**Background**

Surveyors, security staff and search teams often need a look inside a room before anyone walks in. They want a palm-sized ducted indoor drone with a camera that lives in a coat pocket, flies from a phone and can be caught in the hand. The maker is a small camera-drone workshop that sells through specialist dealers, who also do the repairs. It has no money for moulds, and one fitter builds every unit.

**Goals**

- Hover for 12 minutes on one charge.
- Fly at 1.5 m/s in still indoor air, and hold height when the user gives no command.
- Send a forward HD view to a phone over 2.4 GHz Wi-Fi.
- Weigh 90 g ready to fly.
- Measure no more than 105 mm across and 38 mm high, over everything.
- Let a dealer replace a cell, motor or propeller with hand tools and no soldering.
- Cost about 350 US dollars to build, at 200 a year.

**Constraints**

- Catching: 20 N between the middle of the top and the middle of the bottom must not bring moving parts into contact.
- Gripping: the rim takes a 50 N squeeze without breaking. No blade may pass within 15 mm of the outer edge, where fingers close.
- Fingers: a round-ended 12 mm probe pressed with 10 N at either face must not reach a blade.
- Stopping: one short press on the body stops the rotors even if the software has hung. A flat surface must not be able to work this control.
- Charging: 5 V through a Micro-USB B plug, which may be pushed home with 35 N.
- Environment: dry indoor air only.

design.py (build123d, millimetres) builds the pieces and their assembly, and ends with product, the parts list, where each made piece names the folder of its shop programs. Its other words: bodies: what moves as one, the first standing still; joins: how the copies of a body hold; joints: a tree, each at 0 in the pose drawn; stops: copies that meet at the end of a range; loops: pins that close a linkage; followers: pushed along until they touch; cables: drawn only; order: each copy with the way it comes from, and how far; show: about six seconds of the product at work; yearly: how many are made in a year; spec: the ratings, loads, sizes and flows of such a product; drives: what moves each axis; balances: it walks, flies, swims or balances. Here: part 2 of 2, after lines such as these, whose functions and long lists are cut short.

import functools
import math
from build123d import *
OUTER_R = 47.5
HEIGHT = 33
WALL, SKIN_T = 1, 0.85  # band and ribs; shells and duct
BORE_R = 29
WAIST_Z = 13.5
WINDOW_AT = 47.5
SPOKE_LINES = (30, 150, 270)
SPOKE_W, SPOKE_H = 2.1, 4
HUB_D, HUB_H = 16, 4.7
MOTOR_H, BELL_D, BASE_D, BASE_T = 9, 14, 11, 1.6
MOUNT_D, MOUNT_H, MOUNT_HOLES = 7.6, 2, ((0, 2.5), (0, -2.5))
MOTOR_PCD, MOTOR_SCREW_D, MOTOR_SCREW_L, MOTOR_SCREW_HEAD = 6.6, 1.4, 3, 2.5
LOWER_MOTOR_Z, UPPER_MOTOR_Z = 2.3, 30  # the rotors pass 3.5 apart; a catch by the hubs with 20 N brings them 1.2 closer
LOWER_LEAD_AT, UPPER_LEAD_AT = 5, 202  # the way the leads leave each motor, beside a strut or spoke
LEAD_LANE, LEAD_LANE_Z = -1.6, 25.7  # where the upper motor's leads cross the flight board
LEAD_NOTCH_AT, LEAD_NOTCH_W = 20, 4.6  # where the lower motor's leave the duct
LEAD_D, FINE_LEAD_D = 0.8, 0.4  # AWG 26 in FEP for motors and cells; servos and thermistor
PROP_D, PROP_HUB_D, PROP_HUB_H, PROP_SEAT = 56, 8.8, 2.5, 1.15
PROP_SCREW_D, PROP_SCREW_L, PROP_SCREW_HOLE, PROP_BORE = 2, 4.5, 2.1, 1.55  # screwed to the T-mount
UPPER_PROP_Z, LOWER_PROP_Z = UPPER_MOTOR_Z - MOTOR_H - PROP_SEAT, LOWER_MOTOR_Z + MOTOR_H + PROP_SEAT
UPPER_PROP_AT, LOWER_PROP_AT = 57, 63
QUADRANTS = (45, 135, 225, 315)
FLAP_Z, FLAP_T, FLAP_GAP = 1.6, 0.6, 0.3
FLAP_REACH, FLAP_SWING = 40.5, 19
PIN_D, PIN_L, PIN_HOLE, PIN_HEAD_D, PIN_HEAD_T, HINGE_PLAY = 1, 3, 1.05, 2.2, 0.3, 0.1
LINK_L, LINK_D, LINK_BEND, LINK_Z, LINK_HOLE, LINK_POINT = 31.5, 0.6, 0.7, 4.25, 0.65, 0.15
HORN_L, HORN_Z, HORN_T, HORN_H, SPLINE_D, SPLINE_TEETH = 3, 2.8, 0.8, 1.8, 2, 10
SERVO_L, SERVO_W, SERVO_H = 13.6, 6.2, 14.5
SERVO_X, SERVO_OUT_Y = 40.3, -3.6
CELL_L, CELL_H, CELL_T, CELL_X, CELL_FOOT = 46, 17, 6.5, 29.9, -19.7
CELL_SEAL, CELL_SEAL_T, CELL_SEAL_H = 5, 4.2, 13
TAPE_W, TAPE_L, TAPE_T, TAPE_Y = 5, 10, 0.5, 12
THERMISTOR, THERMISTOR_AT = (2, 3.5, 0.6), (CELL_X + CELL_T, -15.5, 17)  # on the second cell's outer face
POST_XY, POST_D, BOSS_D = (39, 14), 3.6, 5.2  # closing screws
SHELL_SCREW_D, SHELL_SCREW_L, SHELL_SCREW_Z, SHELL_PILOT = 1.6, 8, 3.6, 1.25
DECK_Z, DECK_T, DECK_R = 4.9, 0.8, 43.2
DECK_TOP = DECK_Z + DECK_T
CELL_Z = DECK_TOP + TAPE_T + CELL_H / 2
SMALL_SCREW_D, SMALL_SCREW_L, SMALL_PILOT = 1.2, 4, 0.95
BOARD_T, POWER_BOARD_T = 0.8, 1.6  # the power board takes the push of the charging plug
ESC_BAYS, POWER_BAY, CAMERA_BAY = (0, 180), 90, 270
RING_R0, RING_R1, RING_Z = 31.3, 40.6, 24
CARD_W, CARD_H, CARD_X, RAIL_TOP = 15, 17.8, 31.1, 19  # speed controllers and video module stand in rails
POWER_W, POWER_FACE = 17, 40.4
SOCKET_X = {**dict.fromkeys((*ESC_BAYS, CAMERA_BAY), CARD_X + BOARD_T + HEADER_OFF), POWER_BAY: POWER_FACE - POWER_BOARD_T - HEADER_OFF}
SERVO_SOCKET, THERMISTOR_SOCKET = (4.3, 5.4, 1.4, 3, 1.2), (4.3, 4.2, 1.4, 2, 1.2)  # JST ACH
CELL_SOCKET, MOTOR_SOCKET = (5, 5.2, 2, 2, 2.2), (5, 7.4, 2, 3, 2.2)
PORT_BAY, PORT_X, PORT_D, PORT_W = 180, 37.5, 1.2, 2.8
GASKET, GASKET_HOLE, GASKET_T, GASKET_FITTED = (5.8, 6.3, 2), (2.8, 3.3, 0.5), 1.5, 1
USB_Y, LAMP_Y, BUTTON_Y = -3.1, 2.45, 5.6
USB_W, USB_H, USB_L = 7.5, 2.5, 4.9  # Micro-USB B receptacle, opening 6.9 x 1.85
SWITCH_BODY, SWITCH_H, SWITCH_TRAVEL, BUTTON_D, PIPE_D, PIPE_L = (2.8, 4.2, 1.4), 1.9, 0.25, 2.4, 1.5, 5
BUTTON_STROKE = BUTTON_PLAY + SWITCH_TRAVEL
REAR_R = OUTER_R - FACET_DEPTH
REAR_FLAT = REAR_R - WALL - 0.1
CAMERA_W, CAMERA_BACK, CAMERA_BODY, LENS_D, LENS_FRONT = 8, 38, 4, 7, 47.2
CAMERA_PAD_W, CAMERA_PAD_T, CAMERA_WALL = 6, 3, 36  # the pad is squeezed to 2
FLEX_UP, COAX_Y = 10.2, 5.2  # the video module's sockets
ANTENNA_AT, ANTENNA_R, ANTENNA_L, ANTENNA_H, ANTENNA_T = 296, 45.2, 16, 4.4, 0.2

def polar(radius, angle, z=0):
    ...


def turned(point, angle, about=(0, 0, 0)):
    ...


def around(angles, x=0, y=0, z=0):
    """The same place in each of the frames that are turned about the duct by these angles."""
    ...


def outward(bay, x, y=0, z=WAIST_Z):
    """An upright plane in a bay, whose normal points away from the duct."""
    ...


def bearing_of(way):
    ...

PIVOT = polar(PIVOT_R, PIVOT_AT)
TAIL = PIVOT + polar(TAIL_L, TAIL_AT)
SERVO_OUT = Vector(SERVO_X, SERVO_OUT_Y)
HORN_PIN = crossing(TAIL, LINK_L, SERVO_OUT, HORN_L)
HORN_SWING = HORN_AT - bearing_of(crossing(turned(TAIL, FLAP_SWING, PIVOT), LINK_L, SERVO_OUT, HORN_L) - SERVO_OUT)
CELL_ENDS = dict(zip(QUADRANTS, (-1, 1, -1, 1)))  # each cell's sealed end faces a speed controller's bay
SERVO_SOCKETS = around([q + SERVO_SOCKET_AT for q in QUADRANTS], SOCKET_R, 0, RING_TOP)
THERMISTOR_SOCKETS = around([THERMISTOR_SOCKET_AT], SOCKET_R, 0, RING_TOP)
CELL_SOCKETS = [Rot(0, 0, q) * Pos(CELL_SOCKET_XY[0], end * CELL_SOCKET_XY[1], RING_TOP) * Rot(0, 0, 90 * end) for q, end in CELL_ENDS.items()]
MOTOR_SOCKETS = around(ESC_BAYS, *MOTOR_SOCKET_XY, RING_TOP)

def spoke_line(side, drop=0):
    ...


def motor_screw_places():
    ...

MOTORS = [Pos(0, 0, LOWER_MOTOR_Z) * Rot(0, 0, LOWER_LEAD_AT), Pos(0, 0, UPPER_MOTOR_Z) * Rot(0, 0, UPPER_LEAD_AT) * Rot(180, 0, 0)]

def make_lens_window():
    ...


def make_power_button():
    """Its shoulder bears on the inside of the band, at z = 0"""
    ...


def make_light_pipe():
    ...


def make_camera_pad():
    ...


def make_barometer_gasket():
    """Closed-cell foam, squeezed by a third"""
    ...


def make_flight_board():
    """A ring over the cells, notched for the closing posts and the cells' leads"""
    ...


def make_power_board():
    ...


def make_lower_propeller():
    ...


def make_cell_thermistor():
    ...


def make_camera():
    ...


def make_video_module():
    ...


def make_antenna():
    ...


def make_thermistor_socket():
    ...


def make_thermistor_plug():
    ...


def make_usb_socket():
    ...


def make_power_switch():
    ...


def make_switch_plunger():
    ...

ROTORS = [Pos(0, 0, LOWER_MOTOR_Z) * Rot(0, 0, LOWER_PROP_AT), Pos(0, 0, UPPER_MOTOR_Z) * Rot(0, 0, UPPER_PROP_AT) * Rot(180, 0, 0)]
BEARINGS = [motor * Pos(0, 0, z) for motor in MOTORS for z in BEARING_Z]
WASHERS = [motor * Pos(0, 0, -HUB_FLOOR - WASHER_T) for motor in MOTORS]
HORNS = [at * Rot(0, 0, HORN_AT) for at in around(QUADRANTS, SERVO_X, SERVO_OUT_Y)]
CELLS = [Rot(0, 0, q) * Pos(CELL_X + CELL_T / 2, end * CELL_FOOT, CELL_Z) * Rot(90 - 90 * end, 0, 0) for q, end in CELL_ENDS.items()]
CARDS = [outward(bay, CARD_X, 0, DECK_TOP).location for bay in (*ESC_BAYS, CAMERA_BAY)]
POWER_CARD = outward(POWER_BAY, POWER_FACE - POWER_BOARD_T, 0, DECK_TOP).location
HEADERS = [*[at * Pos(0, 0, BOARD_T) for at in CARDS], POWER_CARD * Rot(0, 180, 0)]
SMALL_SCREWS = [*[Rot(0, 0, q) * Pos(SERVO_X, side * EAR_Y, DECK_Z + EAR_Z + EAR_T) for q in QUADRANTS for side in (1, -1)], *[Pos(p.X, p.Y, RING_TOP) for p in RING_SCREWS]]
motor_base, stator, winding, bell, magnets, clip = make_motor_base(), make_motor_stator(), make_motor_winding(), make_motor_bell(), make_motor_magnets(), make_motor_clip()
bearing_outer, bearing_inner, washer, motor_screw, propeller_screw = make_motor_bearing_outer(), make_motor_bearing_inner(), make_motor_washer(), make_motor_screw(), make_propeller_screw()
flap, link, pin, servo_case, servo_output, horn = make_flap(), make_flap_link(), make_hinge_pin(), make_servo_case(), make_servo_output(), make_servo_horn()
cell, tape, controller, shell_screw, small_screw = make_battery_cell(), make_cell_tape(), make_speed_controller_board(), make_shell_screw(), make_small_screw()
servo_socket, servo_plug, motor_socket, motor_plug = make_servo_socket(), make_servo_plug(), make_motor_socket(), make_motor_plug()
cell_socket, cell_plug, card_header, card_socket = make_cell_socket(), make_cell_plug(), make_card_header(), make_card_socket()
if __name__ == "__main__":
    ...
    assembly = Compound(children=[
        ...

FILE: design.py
        Pos(0, 0, LOWER_PROP_Z) * Rot(0, 0, LOWER_PROP_AT) * make_lower_propeller(),  # Lower propeller-1
        *[at * motor_base for at in MOTORS],  # Motor base
        *[at * stator for at in MOTORS],  # Motor stator
        *[at * winding for at in MOTORS],  # Motor winding
        *[at * bell for at in ROTORS],  # Motor bell
        *[at * magnets for at in MOTORS],  # Motor magnets
        *[at * clip for at in MOTORS],  # Motor clip
        *[at * bearing_outer for at in BEARINGS],  # Motor bearing outer
        *[at * bearing_inner for at in BEARINGS],  # Motor bearing inner
        *[at * washer for at in WASHERS],  # Motor washer
        *[at * Pos(p) * Rot(180, 0, 0) * motor_screw for at in WASHERS for p in motor_screw_places()],  # Motor screw
        *[at * Pos(*xy, MOTOR_H + PROP_HUB_H) * propeller_screw for at in ROTORS for xy in MOUNT_HOLES],  # Propeller screw
        *[at * flap for at in around(QUADRANTS, PIVOT.X, PIVOT.Y, FLAP_Z)],  # Flap
        *[at * pin for at in around(QUADRANTS, PIVOT.X, PIVOT.Y, FLAP_Z - HINGE_PLAY)],  # Hinge pin
        *[at * Rot(0, 0, bearing_of(HORN_PIN - TAIL)) * link for at in around(QUADRANTS, TAIL.X, TAIL.Y, LINK_Z)],  # Flap link
        *[at * servo_case for at in around(QUADRANTS, SERVO_X, 0, DECK_Z)],  # Servo case
        *[at * Pos(0, 0, DECK_Z) * servo_output for at in HORNS],  # Servo output
        *[at * Pos(0, 0, HORN_Z) * horn for at in HORNS],  # Servo horn
        *[at * cell for at in CELLS],  # Battery cell
        *[Rot(0, 0, q) * Pos(CELL_X + CELL_T / 2, side * TAPE_Y, DECK_TOP) * tape for q in QUADRANTS for side in (1, -1)],  # Cell tape
        outward(QUADRANTS[1], *THERMISTOR_AT).location * make_cell_thermistor(),  # Cell thermistor-1
        Pos(0, 0, RING_Z) * make_flight_board(),  # Flight board-1
        *[at * servo_socket for at in SERVO_SOCKETS],  # Servo socket
        *[at * servo_plug for at in SERVO_SOCKETS],  # Servo plug
        *[at * motor_socket for at in MOTOR_SOCKETS],  # Motor socket
        *[at * motor_plug for at in MOTOR_SOCKETS],  # Motor plug
        *[at * cell_socket for at in CELL_SOCKETS],  # Cell socket
        *[at * cell_plug for at in CELL_SOCKETS],  # Cell plug
        THERMISTOR_SOCKETS[0] * make_thermistor_socket(),  # Thermistor socket-1
        THERMISTOR_SOCKETS[0] * make_thermistor_plug(),  # Thermistor plug-1
        *[Rot(0, 0, bay) * Pos(x, 0, RING_Z) * card_socket for bay, x in SOCKET_X.items()],  # Card socket
        *[at * card_header for at in HEADERS],  # Card header
        Rot(0, 0, PORT_BAY) * Pos(PORT_X, 0, RING_Z - GASKET_T) * make_barometer_gasket(),  # Barometer gasket-1
        *[at * controller for at in CARDS[:2]],  # Speed controller board
        POWER_CARD * make_power_board(),  # Power board-1
        outward(POWER_BAY, POWER_FACE, USB_Y).location * make_usb_socket(),  # USB socket-1
        outward(POWER_BAY, POWER_FACE, BUTTON_Y).location * make_power_switch(),  # Power switch-1
        outward(POWER_BAY, POWER_FACE, BUTTON_Y).location * make_switch_plunger(),  # Switch plunger-1
        outward(POWER_BAY, REAR_FLAT, BUTTON_Y).location * make_power_button(),  # Power button-1
        outward(POWER_BAY, REAR_R - PIPE_L, LAMP_Y).location * make_light_pipe(),  # Light pipe-1
        outward(CAMERA_BAY, WINDOW_AT).location * make_lens_window(),  # Lens window-1
        outward(CAMERA_BAY, CAMERA_BACK).location * make_camera(),  # Camera-1
        outward(CAMERA_BAY, CAMERA_BACK - CAMERA_PAD_T).location * make_camera_pad(),  # Camera pad-1
        CARDS[2] * make_video_module(),  # Video module-1
        outward(ANTENNA_AT, ANTENNA_R - ANTENNA_T).location * make_antenna(),  # Antenna-1
        *[at * small_screw for at in SMALL_SCREWS],  # Small screw
        *[at * Rot(180, 0, 0) * shell_screw for at in around(QUADRANTS, *POST_XY, SHELL_SCREW_Z)],  # Shell screw
    ])


def copies(piece, *numbers):
    return [f"{piece}-{n}" for n in numbers]


def xyz(point, frame=0, z=None):
    """A point of a quadrant or bay, in the product's coordinates."""
    p = turned(point, frame)
    return [round(p.X, 3), round(p.Y, 3), round(p.Z if z is None else z, 3)]


def cable(d, finish, frame, *way):
    """way: (point, direction) in that quadrant or bay. Every cable stays on the airframe."""
    return {"d": d, "finish": finish, "through": [["airframe", xyz(p, frame), xyz(Vector(toward).normalized(), frame)] for p, toward in way]}


def ribbon(d, colours, frame, way, at, size):
    """Leads that lie side by side, and then part to the plug in the socket at that place.
    way: (point, direction, and the side toward which they lie, if that is not level on the right)."""
    length, _, height, ways, pitch = size
    at = Rot(0, 0, -frame) * at
    rows = [(Vector(p), Vector(toward), (Vector(*side) if side else Vector(toward).cross(Vector(UP))).normalized() * d) for p, toward, *side in way]
    rows[-1] = (*rows[-1][:2], rows[-1][2] * (d + pitch) / (2 * d))
    mouth, across = (at * Pos(length / 2, 0, height / 2 + 0.1)).position, Plane(at).y_dir
    rows.append((mouth, -Plane(at).x_dir, across * math.copysign(pitch, across.dot(rows[-1][2]))))
    return [cable(d, f"{colour} rubber", frame, *[(p + step * (k - (ways - 1) / 2), toward) for p, toward, step in rows]) for k, colour in enumerate(colours)]


def beside_strut(point, toward, side):
    """A place on the way of the lower motor's leads, given along and across the first strut."""
    return tuple(turned(v, SPOKE_LINES[0]) for v in (point, toward, side))


def motor_parts(n):
    """The fixed and the turning copies of motor n: 1 is the lower, 2 the upper."""
    return ([f"Motor base-{n}", f"Motor stator-{n}", f"Motor winding-{n}", *copies("Motor bearing outer", 2 * n - 1, 2 * n)],
            [f"Motor bell-{n}", f"Motor magnets-{n}", f"Motor clip-{n}", *copies("Motor bearing inner", 2 * n - 1, 2 * n)])


UP, DOWN, OUT, IN, LEFT, RIGHT = (0, 0, 1), (0, 0, -1), (1, 0, 0), (-1, 0, 0), (0, 1, 0), (0, -1, 0)
FOUR = range(1, 5)
FLAPS = list(zip(FOUR, QUADRANTS))
UNDER_SPOKE = spoke_line(1, (SPOKE_H + LEAD_D) / 2).rotate(Axis.Z, SPOKE_LINES[1] - ESC_BAYS[1])
UPPER_EXIT = UPPER_LEAD_AT - ESC_BAYS[1]
UNDER_DECK = DECK_Z - LEAD_D / 2 - 0.05
CARD_NAMES = ("Speed controller board-1", "Speed controller board-2", "Video module-1", "Power board-1")
PLUGS = {"Servo": FOUR, "Motor": (1, 2), "Thermistor": (1,), "Cell": FOUR}  # in the order in which they are plugged in
PHASES = ("black",) * 3
MOTOR = "brushless outrunner motor 1103, 7500 KV, 7.4 V, 5 A, shaft 1.5, T-mount 2 x M2, sensorless"
SERVO = "hobby servo sub-micro 1.7 g, coreless motor, plastic gears, potentiometer, 5 V, 0.007 N m"
SWITCH = "tactile switch 4.2 x 2.8 x 1.9, surface mount, travel 0.25, 4 N"
PROPELLER = "propeller 56 mm (2.2 inch), three blades, T-mount, moulded polycarbonate, balanced"
CHARCOAL, GREY, FROSTED = "#33373b plastic", "#8b8f92 plastic", "frosted clear"

product = {
    "name": "Palm-sized coaxial ducted camera drone",
    "yearly": 200,
    "balances": True,
    "pieces": {
        "Lower shell": {"folder": "lower_shell", "material": "PA12", "finish": CHARCOAL},
        "Upper shell": {"folder": "upper_shell", "material": "PA12", "finish": CHARCOAL},
        "Waist band": {"folder": "waist_band", "material": "PA12", "finish": GREY},
        "Carrier": {"folder": "carrier", "material": "PA12", "finish": CHARCOAL},
        "Power button": {"folder": "power_button", "material": "PA12", "finish": GREY},
        "Hub badge": {"folder": "hub_badge", "material": "PC", "finish": "#26292c plastic"},
        "Motor washer": {"folder": "motor_washer", "material": "aluminium 5052-H32", "finish": "aluminium"},
        "Flap": {"folder": "flap", "material": "acetal (POM)", "finish": "black plastic"},
        "Flap link": {"folder": "flap_link", "material": "stainless steel 304", "finish": "stainless steel"},
        "Lens window": {"folder": "lens_window", "material": "PC", "finish": "clear"},
        "Light pipe": {"folder": "light_pipe", "material": "acrylic", "finish": "clear"},
        "Cell tape": {"folder": "cell_tape", "material": "foam", "finish": "grey foam"},
        "Camera pad": {"folder": "camera_pad", "material": "foam", "finish": "grey foam"},
        "Barometer gasket": {"folder": "barometer_gasket", "material": "foam", "finish": "black foam"},
        "Flight board": {"folder": "flight_board", "material": "FR4", "finish": "green"},
        "Speed controller board": {"folder": "speed_controller_board", "material": "FR4", "finish": "green"},
        "Power board": {"folder": "power_board", "material": "FR4", "finish": "green"},
        "Upper propeller": {"bought": f"{PROPELLER}, clockwise", "material": "PC", "finish": FROSTED, "grams": 0.5},
        "Lower propeller": {"bought": f"{PROPELLER}, anticlockwise", "material": "PC", "finish": FROSTED, "grams": 0.5},
        "Motor base": {"bought": MOTOR, "material": "aluminium 7075", "finish": "black anodised", "grams": 0.5,
                       "threads": [{"male": False, "d": MOTOR_SCREW_D, "pitch": 0.3, "from": xyz(p), "to": xyz(p, z=BASE_T)} for p in motor_screw_places()]},
        "Motor stator": {"bought": MOTOR, "material": "silicon steel", "finish": "steel", "grams": 0.8},
        "Motor winding": {"bought": MOTOR, "material": "copper", "finish": "copper", "grams": 0.55},
        "Motor bell": {"bought": MOTOR, "material": "aluminium and steel", "finish": "black anodised", "grams": 1,
                       "threads": [{"male": False, "d": PROP_SCREW_D, "pitch": 0.4, "from": [*xy, MOTOR_H], "to": [*xy, MOTOR_H - MOUNT_H]} for xy in MOUNT_HOLES]},
        "Motor magnets": {"bought": MOTOR, "material": "neodymium", "finish": "nickel", "grams": 0.6},
        "Motor clip": {"bought": MOTOR, "material": "spring steel", "finish": "steel", "grams": 0.005},
        "Motor bearing outer": {"bought": MOTOR, "material": "bearing steel", "finish": "steel", "grams": 0.08},
        "Motor bearing inner": {"bought": MOTOR, "material": "bearing steel", "finish": "steel", "grams": 0.04},
        "Motor screw": {"bought": "precision pan head screw M1.4 x 3, head 2.5 x 0.5, cross recess, with locking patch", "material": "steel", "finish": "blackened steel", "grams": 0.05,
                        "threads": [{"male": True, "d": MOTOR_SCREW_D, "pitch": 0.3, "from": [0, 0, 0], "to": [0, 0, -MOTOR_SCREW_L]}]},
        "Propeller screw": {"bought": "precision pan head screw M2 x 4.5, head 3 x 0.6, cross recess, with locking patch", "material": "steel", "finish": "blackened steel", "grams": 0.12,
                            "threads": [{"male": True, "d": PROP_SCREW_D, "pitch": 0.4, "from": [0, 0, 0], "to": [0, 0, -PROP_SCREW_L]}]},
        "Shell screw": {"bought": f"TAPPING {SHELL_SCREW_D}x{SHELL_SCREW_L}", "finish": "blackened steel"},
        "Small screw": {"bought": f"TAPPING {SMALL_SCREW_D}x{SMALL_SCREW_L}"},
        "Hinge pin": {"bought": "solid rivet 1 x 3 with a thin flat head 2.2 x 0.3, as a headed pin", "material": "stainless steel 304", "finish": "stainless steel", "grams": 0.03},
        "Servo case": {"bought": SERVO, "material": "ABS", "finish": "black plastic", "grams": 1.65},
        "Servo output": {"bought": SERVO, "material": "acetal", "finish": "white plastic", "grams": 0.05},
        "Servo horn": {"bought": "servo horn, one arm, hole at 3 mm, for a 2 mm spline", "material": "acetal", "finish": "white plastic", "grams": 0.02},
        "Battery cell": {"bought": "lithium polymer pouch cell 651744, 3.7 V, 0.45 Ah, 15 C, protected (circuit under the taped end, trips at 6 A), leads", "material": "foil pouch, lithium polymer", "finish": "silver foil", "grams": 9.5},
        "Cell thermistor": {"bought": "film NTC thermistor 10k, B 3435, two leads", "material": "polyimide", "finish": "#b9772a plastic", "grams": 0.01},
        "Servo socket": {"bought": "JST ACH socket BM03B-ACHSS, 3 ways, 2 A", "material": "LCP", "finish": "ivory plastic", "grams": 0.04},
        "Servo plug": {"bought": "JST ACH plug ACHR-03V-S, 3 ways, keyed", "material": "PBT", "finish": "white plastic", "grams": 0.03},
        "Thermistor socket": {"bought": "JST ACH socket BM02B-ACHSS, 2 ways, 2 A", "material": "LCP", "finish": "ivory plastic", "grams": 0.03},
        "Thermistor plug": {"bought": "JST ACH plug ACHR-02V-S, 2 ways, keyed", "material": "PBT", "finish": "white plastic", "grams": 0.02},
        "Cell socket": {"bought": "low wire-to-board power socket, 2.2 mm, 2 ways, 5 A", "material": "LCP", "finish": "black plastic", "grams": 0.06},
        "Cell plug": {"bought": "low wire-to-board power plug, 2.2 mm, 2 ways, keyed, 5 A", "material": "PBT", "finish": "white plastic", "grams": 0.05},
        "Motor socket": {"bought": "low wire-to-board power socket, 2.2 mm, 3 ways, 5 A", "material": "LCP", "finish": "black plastic", "grams": 0.09},
        "Motor plug": {"bought": "low wire-to-board power plug, 2.2 mm, 3 ways, keyed, 5 A", "material": "PBT", "finish": "white plastic", "grams": 0.07},
        "Card socket": {"bought": "socket strip 2 mm, 6 ways, upright, 5 A a contact", "material": "PA6", "finish": "black plastic", "grams": 0.2},
        "Card header": {"bought": "pin header 2 mm, 6 ways, right angle, 5 A a pin", "material": "PA6 and brass", "finish": "black plastic", "grams": 0.13},
        "USB socket": {"bought": "Micro-USB B socket, upright, 5 V 1.8 A", "material": "stainless steel", "finish": "steel", "grams": 0.3},
        "Power switch": {"bought": SWITCH, "material": "PA6", "finish": "steel", "grams": 0.04},
        "Switch plunger": {"bought": SWITCH, "material": "PA6", "finish": "black plastic", "grams": 0.002},
        "Camera": {"bought": "HD camera module 8 x 8, M7 lens, on a flex, 0.3 W", "material": "plastic and glass", "finish": "black plastic", "grams": 1.2},
        "Video module": {"bought": "video encoder and 2.4 GHz Wi-Fi module, 5 V 1.2 W, holes for a 2 mm header", "material": "circuit board", "finish": "blue", "grams": 1.5},
        "Antenna": {"bought": "2.4 GHz film antenna, self-adhesive, with coaxial lead", "material": "polyimide", "finish": "#b9772a plastic", "grams": 0.1},
    },
    "bodies": {
        "airframe": ["Lower shell-1"],
        "lower rotor": [*motor_parts(1)[1], "Lower propeller-1", *copies("Propeller screw", 1, 2)],
        "upper rotor": [*motor_parts(2)[1], "Upper propeller-1", *copies("Propeller screw", 3, 4)],
        **{f"horn {n}": [f"Servo output-{n}", f"Servo horn-{n}"] for n in FOUR},
        **{f"link {n}": [f"Flap link-{n}"] for n in FOUR},
        **{f"flap {n}": [f"Flap-{n}"] for n in FOUR},
        "button": ["Power button-1"],
        "plunger": ["Switch plunger-1"],
    },
    "joins": [
        ["Hub badge-1", "Upper shell-1", "glue"],
        *[[piece, "Waist band-1", "glue"] for piece in ("Lens window-1", "Camera-1", "Antenna-1", "Light pipe-1")],
        ["Camera pad-1", "Camera-1", "glue"],
        ["Cell thermistor-1", "Battery cell-2", "glue"],
        *[[f"Hinge pin-{n}", "Carrier-1", "glue"] for n in FOUR],
        *[[f"Servo horn-{n}", f"Servo output-{n}", "press"] for n in FOUR],
        *[[f"Cell tape-{k}", other, "glue"] for k in range(1, 9) for other in ("Carrier-1", f"Battery cell-{(k + 1) // 2}")],
        ["Barometer gasket-1", "Flight board-1", "glue"],
        *[[f"{kind} socket-{n}", "Flight board-1", "solder"] for kind, numbers in {**PLUGS, "Card": FOUR}.items() for n in numbers],
        *[[f"{kind} plug-{n}", f"{kind} socket-{n}", "press"] for kind, numbers in PLUGS.items() for n in numbers],
        *[[f"Card header-{n}", board, "solder"] for n, board in zip(FOUR, CARD_NAMES)],
        *[[f"Card header-{n}", f"Card socket-{n}", "press"] for n in FOUR],
        ["USB socket-1", "Power board-1", "solder"],
        ["Power switch-1", "Power board-1", "solder"],
    ],
    "joints": [
        {"name": "upper rotor", "type": "hinge", "on": "airframe", "moves": "upper rotor", "at": [0, 0, UPPER_PROP_Z], "axis": DOWN},
        {"name": "lower rotor", "type": "hinge", "on": "airframe", "moves": "lower rotor", "at": [0, 0, LOWER_PROP_Z], "axis": UP},
        *[{"name": f"servo {n}", "type": "hinge", "on": "airframe", "moves": f"horn {n}", "at": xyz(SERVO_OUT, q, DECK_Z), "axis": DOWN, "range": [0, round(HORN_SWING, 1)]} for n, q in FLAPS],
        *[{"name": f"link {n}", "type": "hinge", "on": f"horn {n}", "moves": f"link {n}", "at": xyz(HORN_PIN, q, HORN_Z + HORN_T / 2), "axis": UP} for n, q in FLAPS],
        *[{"name": f"flap {n}", "type": "hinge", "on": "airframe", "moves": f"flap {n}", "at": xyz(PIVOT, q, FLAP_Z + FLAP_T / 2), "axis": UP, "range": [0, FLAP_SWING]} for n, q in FLAPS],
        {"name": "power button", "type": "slide", "on": "airframe", "moves": "button", "at": xyz((REAR_FLAT, BUTTON_Y, WAIST_Z), POWER_BAY), "axis": xyz(IN, POWER_BAY), "range": [0, BUTTON_STROKE]},
        {"name": "switch", "type": "slide", "on": "airframe", "moves": "plunger", "at": xyz((POWER_FACE + SWITCH_BODY[2], BUTTON_Y, WAIST_Z), POWER_BAY), "axis": xyz(IN, POWER_BAY), "range": [0, SWITCH_TRAVEL]},
    ],
    "followers": [{"joint": "switch", "between": ["Switch plunger-1", "Power button-1"], "toward": -1}],
    "loops": [{"between": [f"link {n}", f"flap {n}"], "at": xyz(TAIL, q, FLAP_Z + FLAP_T / 2), "axis": UP} for n, q in FLAPS],
    "stops": [
        *[{"joint": f"flap {n}", "at": end, "between": [f"Flap-{n}", "Carrier-1"]} for n in FOUR for end in (0, FLAP_SWING)],
        {"joint": "power button", "at": 0, "between": ["Power button-1", "Waist band-1"]},
        {"joint": "power button", "at": BUTTON_STROKE, "between": ["Power button-1", "Switch plunger-1"]},
        {"joint": "switch", "at": SWITCH_TRAVEL, "between": ["Switch plunger-1", "Power switch-1"]},
    ],
    # A motor gives 1.27 mN m an ampere. Hover takes 26,000 rpm, 3.1 mN m and 2.8 A; the throttle ends at 4 A, which lifts 1.3 N in all.
    # The motors depend on the jet for cooling. The throttle limit and the cut of a blocked rotor are left to the firmware
    "drives": [
        {"joint": "upper rotor", "by": ["Motor stator-2", "Motor bell-2"], "rated": 0.0035, "peak": 0.006, "speed": 210000},
        {"joint": "lower rotor", "by": ["Motor stator-1", "Motor bell-1"], "rated": 0.0035, "peak": 0.006, "speed": 210000},
        *[{"joint": f"servo {n}", "by": [f"Servo case-{n}", f"Servo output-{n}"], "rated": 0.0023, "peak": 0.007, "speed": 600} for n in FOUR],
    ],
    # Rails
    #   VBAT  7.4 V, 0.9 Ah, 3.8 A in hover and 7.5 A at most: four cells, 2S2P, each plugged into the flight board
    #   VSW   VBAT behind a fuse and a MOSFET for each rotor. A push-button controller of its own closes both after a press of 1.5 s,
    #         and opens them after a press of 0.2 s, whatever the firmware does; +5V and +3V3 go off with them
    #   +5V   2 A, step-down converter on the flight board: servos (0.25 A each at stall)
    #   VCAM  +5V behind a MOSFET: video module and camera (0.3 A). With the rotors still, a thermostat over the module opens it at 45 C
    #   +3V3  0.1 A, regulator on the flight board: controller, inertial sensor, barometer
    #   VBUS  5 V, 0.8 A from the USB socket: balancing charger on the power board, back to the cells by VAUX (VBAT behind a fuse), MID and GND
    # Loads
    #   lower motor: speed controller 1, 5 A peak, three leads along a strut to a socket over that controller; position from the back-EMF
    #   upper motor: speed controller 2, likewise, three leads under a top spoke
    #   speed controllers: VSW, GND, DSHOT and the three phases by their headers
    #   servos 1 to 4, with their potentiometers: three leads each, plugged into the flight board
    #   camera: flex to the video module; antenna: coaxial lead; video module: VCAM, GND, TX, RX by its header
    #   power button: KEY by the power board's header; cell thermistor: two leads to the flight board, and on by that header to the charger
    "cables": [
        # The upper motor's leads hang in a loop under the plug, so that the top can be lifted 25 mm before it is unplugged
        *ribbon(LEAD_D, PHASES, ESC_BAYS[1], [
            (polar(BASE_D / 2 - 0.2, UPPER_EXIT, UPPER_MOTOR_Z - 0.8), polar(1, UPPER_EXIT)), (polar(HUB_D / 2, UPPER_EXIT, 28.9), polar(1, 14, -0.3)), ((11.6, 2.8, 27.65), (1, -0.25, -0.2)),
            *[(UNDER_SPOKE @ t, UNDER_SPOKE % t) for t in (0.33, 0.48, 0.63)], ((29.5, LEAD_LANE, LEAD_LANE_Z), (1, -0.22, -0.05)),
            ((33.5, -2.1, LEAD_LANE_Z), OUT), ((39, -2.1, LEAD_LANE_Z), OUT), ((42.4, -2.6, 23.5), (0.45, -0.25, -1), RIGHT), ((43.3, -3.4, 19.2), DOWN, RIGHT),
            ((43.4, 0, 15.8), LEFT, DOWN), ((43.3, 3.4, 19.2), UP, LEFT), ((42.6, 3.1, 23), (-0.25, 0, 1), LEFT)], MOTOR_SOCKETS[1], MOTOR_SOCKET),
        # The lower motor's are bonded to the side of a strut and to the underside of the deck, inside the link's sweep
        *ribbon(LEAD_D, PHASES, ESC_BAYS[0], [
            (polar(BASE_D / 2 - 0.2, LOWER_LEAD_AT, LOWER_MOTOR_Z + 0.8), polar(1, LOWER_LEAD_AT)), (polar(7.8, LOWER_LEAD_AT + 1, 3.2), polar(1, 16, 0.1)),
            beside_strut((11.2, -3.1, 3.9), (1, 0.3, 0.3), (0, -1, 1)), beside_strut((15, -1.9, 5.4), (1, 0.05, 0.3), (-0.3, 0, 1)),
            beside_strut((17.5, -1.9, 6.2), OUT, UP), beside_strut((22, -1.9, 5.5), (1, 0, -0.15), UP),  # over the guard ring
            beside_strut((25.8, -2.9, 4.7), (1, -0.5, -0.12), (-0.45, -0.9, 1)), (polar(BORE_R + SKIN_T / 2, LEAD_NOTCH_AT, UNDER_DECK), polar(1, -22)),
            ((31.9, 6.3, UNDER_DECK), (0.6, -1, 0)), ((33.7, 2, UNDER_DECK), (0.25, -1, 0)), ((34.4, -0.8, 7.4), UP, IN), ((34.4, -0.8, 10.6), UP, (-1, -1, 0)),
            ((34.4, -0.8, 13.8), UP, RIGHT), ((37.2, -0.3, 16.6), (1, 0.25, 0)), ((40.2, 0.6, 16.6), (1, 0.3, 0)), ((43, 2, 19.4), (0, 0.3, 1), (0, -1, 0.3)),
            ((42.6, 2.9, 23), (-0.25, 0.1, 1), RIGHT)], MOTOR_SOCKETS[0], MOTOR_SOCKET),
        *[lead for q, at in zip(QUADRANTS, SERVO_SOCKETS) for lead in ribbon(FINE_LEAD_D, ("orange", "red", "brown"), q, [
            ((SERVO_X, SERVO_L / 2, DECK_Z + SERVO_H - 2), LEFT, OUT), ((SERVO_X, 8.8, 19.3), UP, OUT), ((SERVO_X, 6.8, 21.2), RIGHT, OUT), ((40.7, 2.8, 21.2), (0.15, -1, 0), (1, 0, 1)),
            ((41.2, -1.2, 21.5), RIGHT, UP), ((41.4, -3.5, 23.9), UP, LEFT)], at, SERVO_SOCKET)],
        *[lead for (q, end), at in zip(CELL_ENDS.items(), CELL_SOCKETS) for lead in ribbon(LEAD_D, ("red", "black"), q, [
            ((33.9, end * 22.3, CELL_Z + CELL_SEAL_H / 2), UP, (end, 0, 0)), ((33.9, end * 22.3, 22.9), UP, (end, 0, 0)), ((33.8, end * 19.3, 25.9), (-0.05, -end, 0), (end, 0, 0))], at, CELL_SOCKET)],
        *ribbon(FINE_LEAD_D, ("black", "black"), QUADRANTS[1], [(Vector(THERMISTOR_AT) + Vector(THERMISTOR[2] / 2, 0, THERMISTOR[1] / 2), UP, LEFT),
                                                               ((38.8, -14.9, 23.9), UP, (0.36, 0.93, 0))], THERMISTOR_SOCKETS[0], THERMISTOR_SOCKET),
        cable(0.2, "orange plastic", CAMERA_BAY, ((CAMERA_BACK + 0.5, 0, WAIST_Z + CAMERA_W / 2), UP), ((36.6, 0, 19), IN), ((34.5, 0, 17.2), DOWN), ((CARD_X + BOARD_T + 1.2, 0, DECK_TOP + FLEX_UP), IN)),
        cable(0.8, "grey rubber", CAMERA_BAY, ((CARD_X + BOARD_T + 1.6, COAX_Y, WAIST_Z), OUT), ((38.5, 6.4, WAIST_Z), (1, 0.55, 0)), (turned((ANTENNA_R - ANTENNA_T - 0.3, -ANTENNA_L / 2 + 2, WAIST_Z), ANTENNA_AT - CAMERA_BAY), (0.1, 1, 0))),
    ],
    # The linkages are joined one by one, in plain view, on the upturned carrier. Nothing is soldered in the airframe; the cells are plugged in last.
    # The steps leave out the laying of the leads, and the upper motor is plugged in under the raised top
    "order": [
        {"put": ["Lower shell-1"]},
        *[{"group": f"horn {n}", "steps": [{"put": [f"Servo horn-{n}"]}, {"put": [f"Flap link-{n}"], "from": UP, "travel": 6}]} for n in FOUR],
        {"group": "carrier", "steps": [
            {"put": ["Carrier-1"]},
            {"put": sum(motor_parts(1), []), "from": UP, "travel": 30},
            {"put": ["Motor washer-1"], "from": DOWN, "travel": 5},
            {"put": copies("Motor screw", 1, 2, 3), "from": DOWN, "travel": 10},
            {"put": ["Lower propeller-1"], "from": UP, "travel": 25},
            {"put": copies("Propeller screw", 1, 2), "from": UP, "travel": 25},
            *[{"put": [f"Servo case-{n}", f"Servo output-{n}"], "from": UP, "travel": 25} for n in FOUR],
            {"put": copies("Small screw", *range(1, 9)), "from": UP, "travel": 25},
            *[step for n in FOUR for step in ({"put": [name], "from": DOWN, "travel": 8} for name in (f"@horn {n}", f"Flap-{n}", f"Hinge pin-{n}"))],
        ]},
        {"put": ["@carrier"], "from": UP, "travel": 30},
        {"put": copies("Cell tape", *range(1, 9)), "from": UP, "travel": 25},
        {"group": "watched cell", "steps": [{"put": ["Battery cell-2"]}, {"put": ["Cell thermistor-1"], "from": xyz(OUT, QUADRANTS[1]), "travel": 3}]},
        {"put": ["@watched cell"], "from": UP, "travel": 25},
        {"put": copies("Battery cell", 1, 3, 4), "from": UP, "travel": 25},
        *[{"group": f"card {n}", "steps": [{"put": [board]}, {"put": [f"Card header-{n}"], "from": xyz(OUT, bay), "travel": 6}]} for n, board, bay in zip(FOUR, CARD_NAMES, (*ESC_BAYS, CAMERA_BAY))],
        {"group": "card 4", "steps": [
            {"put": ["Power board-1"]},
            {"put": ["Card header-4"], "from": xyz(IN, POWER_BAY), "travel": 6},
            {"put": ["USB socket-1"], "from": xyz(OUT, POWER_BAY), "travel": 6},
            {"put": ["Power switch-1", "Switch plunger-1"], "from": xyz(OUT, POWER_BAY), "travel": 6},
        ]},
        *[{"put": [f"@card {n}"], "from": UP, "travel": 25} for n in FOUR],

        {"group": "band", "steps": [
            {"put": ["Waist band-1"]},
            {"put": ["Lens window-1"], "from": xyz(OUT, CAMERA_BAY), "travel": 5},
            {"put": ["Camera-1"], "from": xyz(IN, CAMERA_BAY), "travel": 10},
            {"put": ["Camera pad-1"], "from": xyz(IN, CAMERA_BAY), "travel": 5},
            {"put": ["Antenna-1"], "from": xyz(IN, ANTENNA_AT), "travel": 3},
            {"put": ["Power button-1"], "from": xyz(IN, POWER_BAY), "travel": 5},
        ]},
        {"put": ["@band"], "from": UP, "travel": 25},
        {"put": ["Light pipe-1"], "from": xyz(OUT, POWER_BAY), "travel": 8},
        {"group": "flight board", "steps": [
            {"put": ["Flight board-1"]},
            {"put": [f"{kind} socket-{n}" for kind, numbers in PLUGS.items() for n in numbers], "from": UP, "travel": 5},
            {"put": copies("Card socket", *FOUR), "from": DOWN, "travel": 5},
            {"put": ["Barometer gasket-1"], "from": DOWN, "travel": 8},
        ]},
        {"put": ["@flight board"], "from": UP, "travel": 10},
        {"put": copies("Small screw", *range(9, 13)), "from": UP, "travel": 10},
        *[{"put": copies(f"{kind} plug", *numbers), "from": UP, "travel": 6} for kind, numbers in PLUGS.items()],
        {"group": "top", "steps": [
            {"put": ["Upper shell-1"]},
            {"put": sum(motor_parts(2), []), "from": DOWN, "travel": 30},
            {"put": ["Motor washer-2"], "from": UP, "travel": 5},
            {"put": copies("Motor screw", 4, 5, 6), "from": UP, "travel": 10},
            {"put": ["Hub badge-1"], "from": UP, "travel": 5},
            {"put": ["Upper propeller-1"], "from": DOWN, "travel": 20},
            {"put": copies("Propeller screw", 3, 4), "from": DOWN, "travel": 20},
        ]},
        {"put": ["@top"], "from": UP, "travel": 30},
        {"put": copies("Shell screw", *FOUR), "from": DOWN, "travel": 15},
    ],
    "show": [
        {"move": {"upper rotor": 720, "lower rotor": 720}, "seconds": 1, "steady": True},
        *[{"move": {"upper rotor": 1800 + 1080 * k, "lower rotor": 1800 + 1080 * k, **{f"servo {n}": round(HORN_SWING, 1) * (n in out) for n in FOUR}}, "seconds": 1, "steady": True}
          for k, out in enumerate([(1, 2), (3, 4), (1, 4), ()])],
        {"move": {"upper rotor": 6480, "lower rotor": 5760}, "seconds": 1, "steady": True},
    ],
    "spec": {"size": [2 * OUTER_R, 2 * OUTER_R, HEIGHT], "grams": 90, "volts": 7.4, "watts": 28, "run_hours": 0.2, "rpm": 35000, "use": "held, indoor",
             # a catch by the hubs, a grip on the rim, and the charging plug pushed home
             "loads": [{"on": "Hub badge-1", "newtons": 20, "way": DOWN, "at": [0, 0, HEIGHT]}, {"on": "Carrier-1", "newtons": 20, "way": UP, "at": [0, 0, 0]},
                       {"on": "Waist band-1", "newtons": 50, "way": IN, "at": [OUTER_R, 0, WAIST_Z]},
                       {"on": "USB socket-1", "newtons": 35, "way": xyz(IN, POWER_BAY), "at": xyz((POWER_FACE + USB_L, USB_Y, WAIST_Z), POWER_BAY)}],
             # N mm: friction and air load on a flap, and a servo's running torque
             "work": [{"drive": f"servo {n}", "by": "motor", "out": f"flap {n}", "travel": FLAP_SWING, "newtons": 3, "rated": 2.3} for n in FOUR]},
}
